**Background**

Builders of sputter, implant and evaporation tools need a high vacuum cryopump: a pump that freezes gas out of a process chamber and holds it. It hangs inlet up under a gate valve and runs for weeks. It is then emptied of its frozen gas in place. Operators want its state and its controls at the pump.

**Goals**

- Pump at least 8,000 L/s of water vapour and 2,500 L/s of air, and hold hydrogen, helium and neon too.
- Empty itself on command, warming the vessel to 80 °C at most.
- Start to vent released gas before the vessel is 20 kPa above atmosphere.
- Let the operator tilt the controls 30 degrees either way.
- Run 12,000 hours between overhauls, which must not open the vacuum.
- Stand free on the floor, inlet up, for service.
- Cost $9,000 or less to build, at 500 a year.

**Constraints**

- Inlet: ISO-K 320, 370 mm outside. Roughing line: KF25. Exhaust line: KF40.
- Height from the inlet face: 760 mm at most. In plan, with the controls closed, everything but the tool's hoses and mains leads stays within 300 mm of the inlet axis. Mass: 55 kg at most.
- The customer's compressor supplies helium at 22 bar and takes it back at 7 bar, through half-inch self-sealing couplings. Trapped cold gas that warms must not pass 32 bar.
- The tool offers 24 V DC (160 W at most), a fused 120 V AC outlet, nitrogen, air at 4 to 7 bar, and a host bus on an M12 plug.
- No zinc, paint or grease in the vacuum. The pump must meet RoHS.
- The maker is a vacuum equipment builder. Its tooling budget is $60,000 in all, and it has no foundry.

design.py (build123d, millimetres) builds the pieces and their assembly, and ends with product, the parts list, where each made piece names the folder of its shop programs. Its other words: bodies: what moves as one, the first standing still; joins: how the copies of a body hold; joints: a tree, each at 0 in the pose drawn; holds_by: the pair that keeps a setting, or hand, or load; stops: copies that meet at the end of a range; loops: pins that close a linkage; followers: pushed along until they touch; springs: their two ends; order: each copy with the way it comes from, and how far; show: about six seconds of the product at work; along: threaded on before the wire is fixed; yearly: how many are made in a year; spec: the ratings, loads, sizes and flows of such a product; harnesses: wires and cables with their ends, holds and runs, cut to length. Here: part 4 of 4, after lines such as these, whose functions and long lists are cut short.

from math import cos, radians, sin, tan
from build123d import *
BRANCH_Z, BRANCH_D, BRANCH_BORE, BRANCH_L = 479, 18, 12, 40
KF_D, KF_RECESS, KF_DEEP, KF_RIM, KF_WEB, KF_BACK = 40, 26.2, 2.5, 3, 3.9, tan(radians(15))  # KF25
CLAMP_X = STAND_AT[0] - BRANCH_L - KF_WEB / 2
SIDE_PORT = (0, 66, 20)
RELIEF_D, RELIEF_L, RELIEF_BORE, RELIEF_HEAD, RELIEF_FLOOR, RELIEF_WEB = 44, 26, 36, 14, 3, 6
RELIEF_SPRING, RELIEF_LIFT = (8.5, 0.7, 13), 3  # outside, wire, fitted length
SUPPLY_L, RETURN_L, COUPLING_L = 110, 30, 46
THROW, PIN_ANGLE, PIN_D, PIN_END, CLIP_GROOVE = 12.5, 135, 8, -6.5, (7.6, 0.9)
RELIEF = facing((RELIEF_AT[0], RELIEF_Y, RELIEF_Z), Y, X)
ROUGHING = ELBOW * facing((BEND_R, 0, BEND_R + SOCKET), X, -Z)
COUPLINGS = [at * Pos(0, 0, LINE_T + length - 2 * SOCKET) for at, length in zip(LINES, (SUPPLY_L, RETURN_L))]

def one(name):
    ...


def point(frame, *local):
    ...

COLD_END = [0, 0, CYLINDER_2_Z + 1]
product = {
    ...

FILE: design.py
    "show": [
        {"move": {"tilt": -20}, "seconds": 1}, {"move": {"cover": 150}, "seconds": 1.2}, {"light": True, "seconds": 0.5},
        {"move": {"crank": 1080}, "seconds": 2.5, "steady": True}, {"move": {"relief": RELIEF_LIFT}, "seconds": 0.4},
        {"move": {"cover": 0, "tilt": 0, "relief": 0}, "seconds": 1},
    ],
    "spec": {
        "mates": [["Inlet flange-1", "ISO-K320 flange", [0, 0, 0], [0, 0, -1]],
                  ["Branch-1", "KF25 flange", [CLAMP_X + KF_WEB / 2, 0, BRANCH_Z], [-1, 0, 0]],
                  ["Elbow flange-1", "KF25 flange", [CLAMP_X - KF_WEB / 2, 0, BRANCH_Z], [1, 0, 0]],
                  ["Roughing valve-1", "KF25 flange", point(ROUGHING, *SIDE_PORT), list(ROUGHING.y_axis.direction)],
                  ["Relief cap-1", "KF40 flange", point(RELIEF, 0, 0, RELIEF_L), [0, 1, 0]]],
        "vacuum": [*map(one, ["Shell", "End plate", "Inlet flange", "Standpipe", "Branch", "Gauge boss", "Elbow flange", "Roughing elbow", "Relief elbow", "Relief port"])],
        "mbar": 1e-8, "bar": 22, "rpm": 72, "volts": 24, "watts": 140, "grams": 49000,
        "hot": {"Heater mat-1": 71, "Heater-1": 60, "Heater-2": 60},
        "loads": [{"in": name, "bar": 28} for name in ("First cylinder-1", "Second cylinder-1", "Motor can-1")],  # where the safety valve opens
        "flows": [
            {"of": "helium", "bar": 22, "in": point(COUPLINGS[0], 0, 0, COUPLING_L - 6), "out": COLD_END, "open": {"crank": 90}, "shut": {"crank": 0}},
            {"of": "helium", "bar": 22, "in": COLD_END, "out": point(COUPLINGS[1], 0, 0, COUPLING_L - 6), "open": {"crank": 270}, "shut": {"crank": 0}},
        ],
        "work": [{"drive": "crank", "by": "motor", "out": "stroke", "travel": 2 * THROW, "newtons": 250, "rated": 4500}],
    },
}
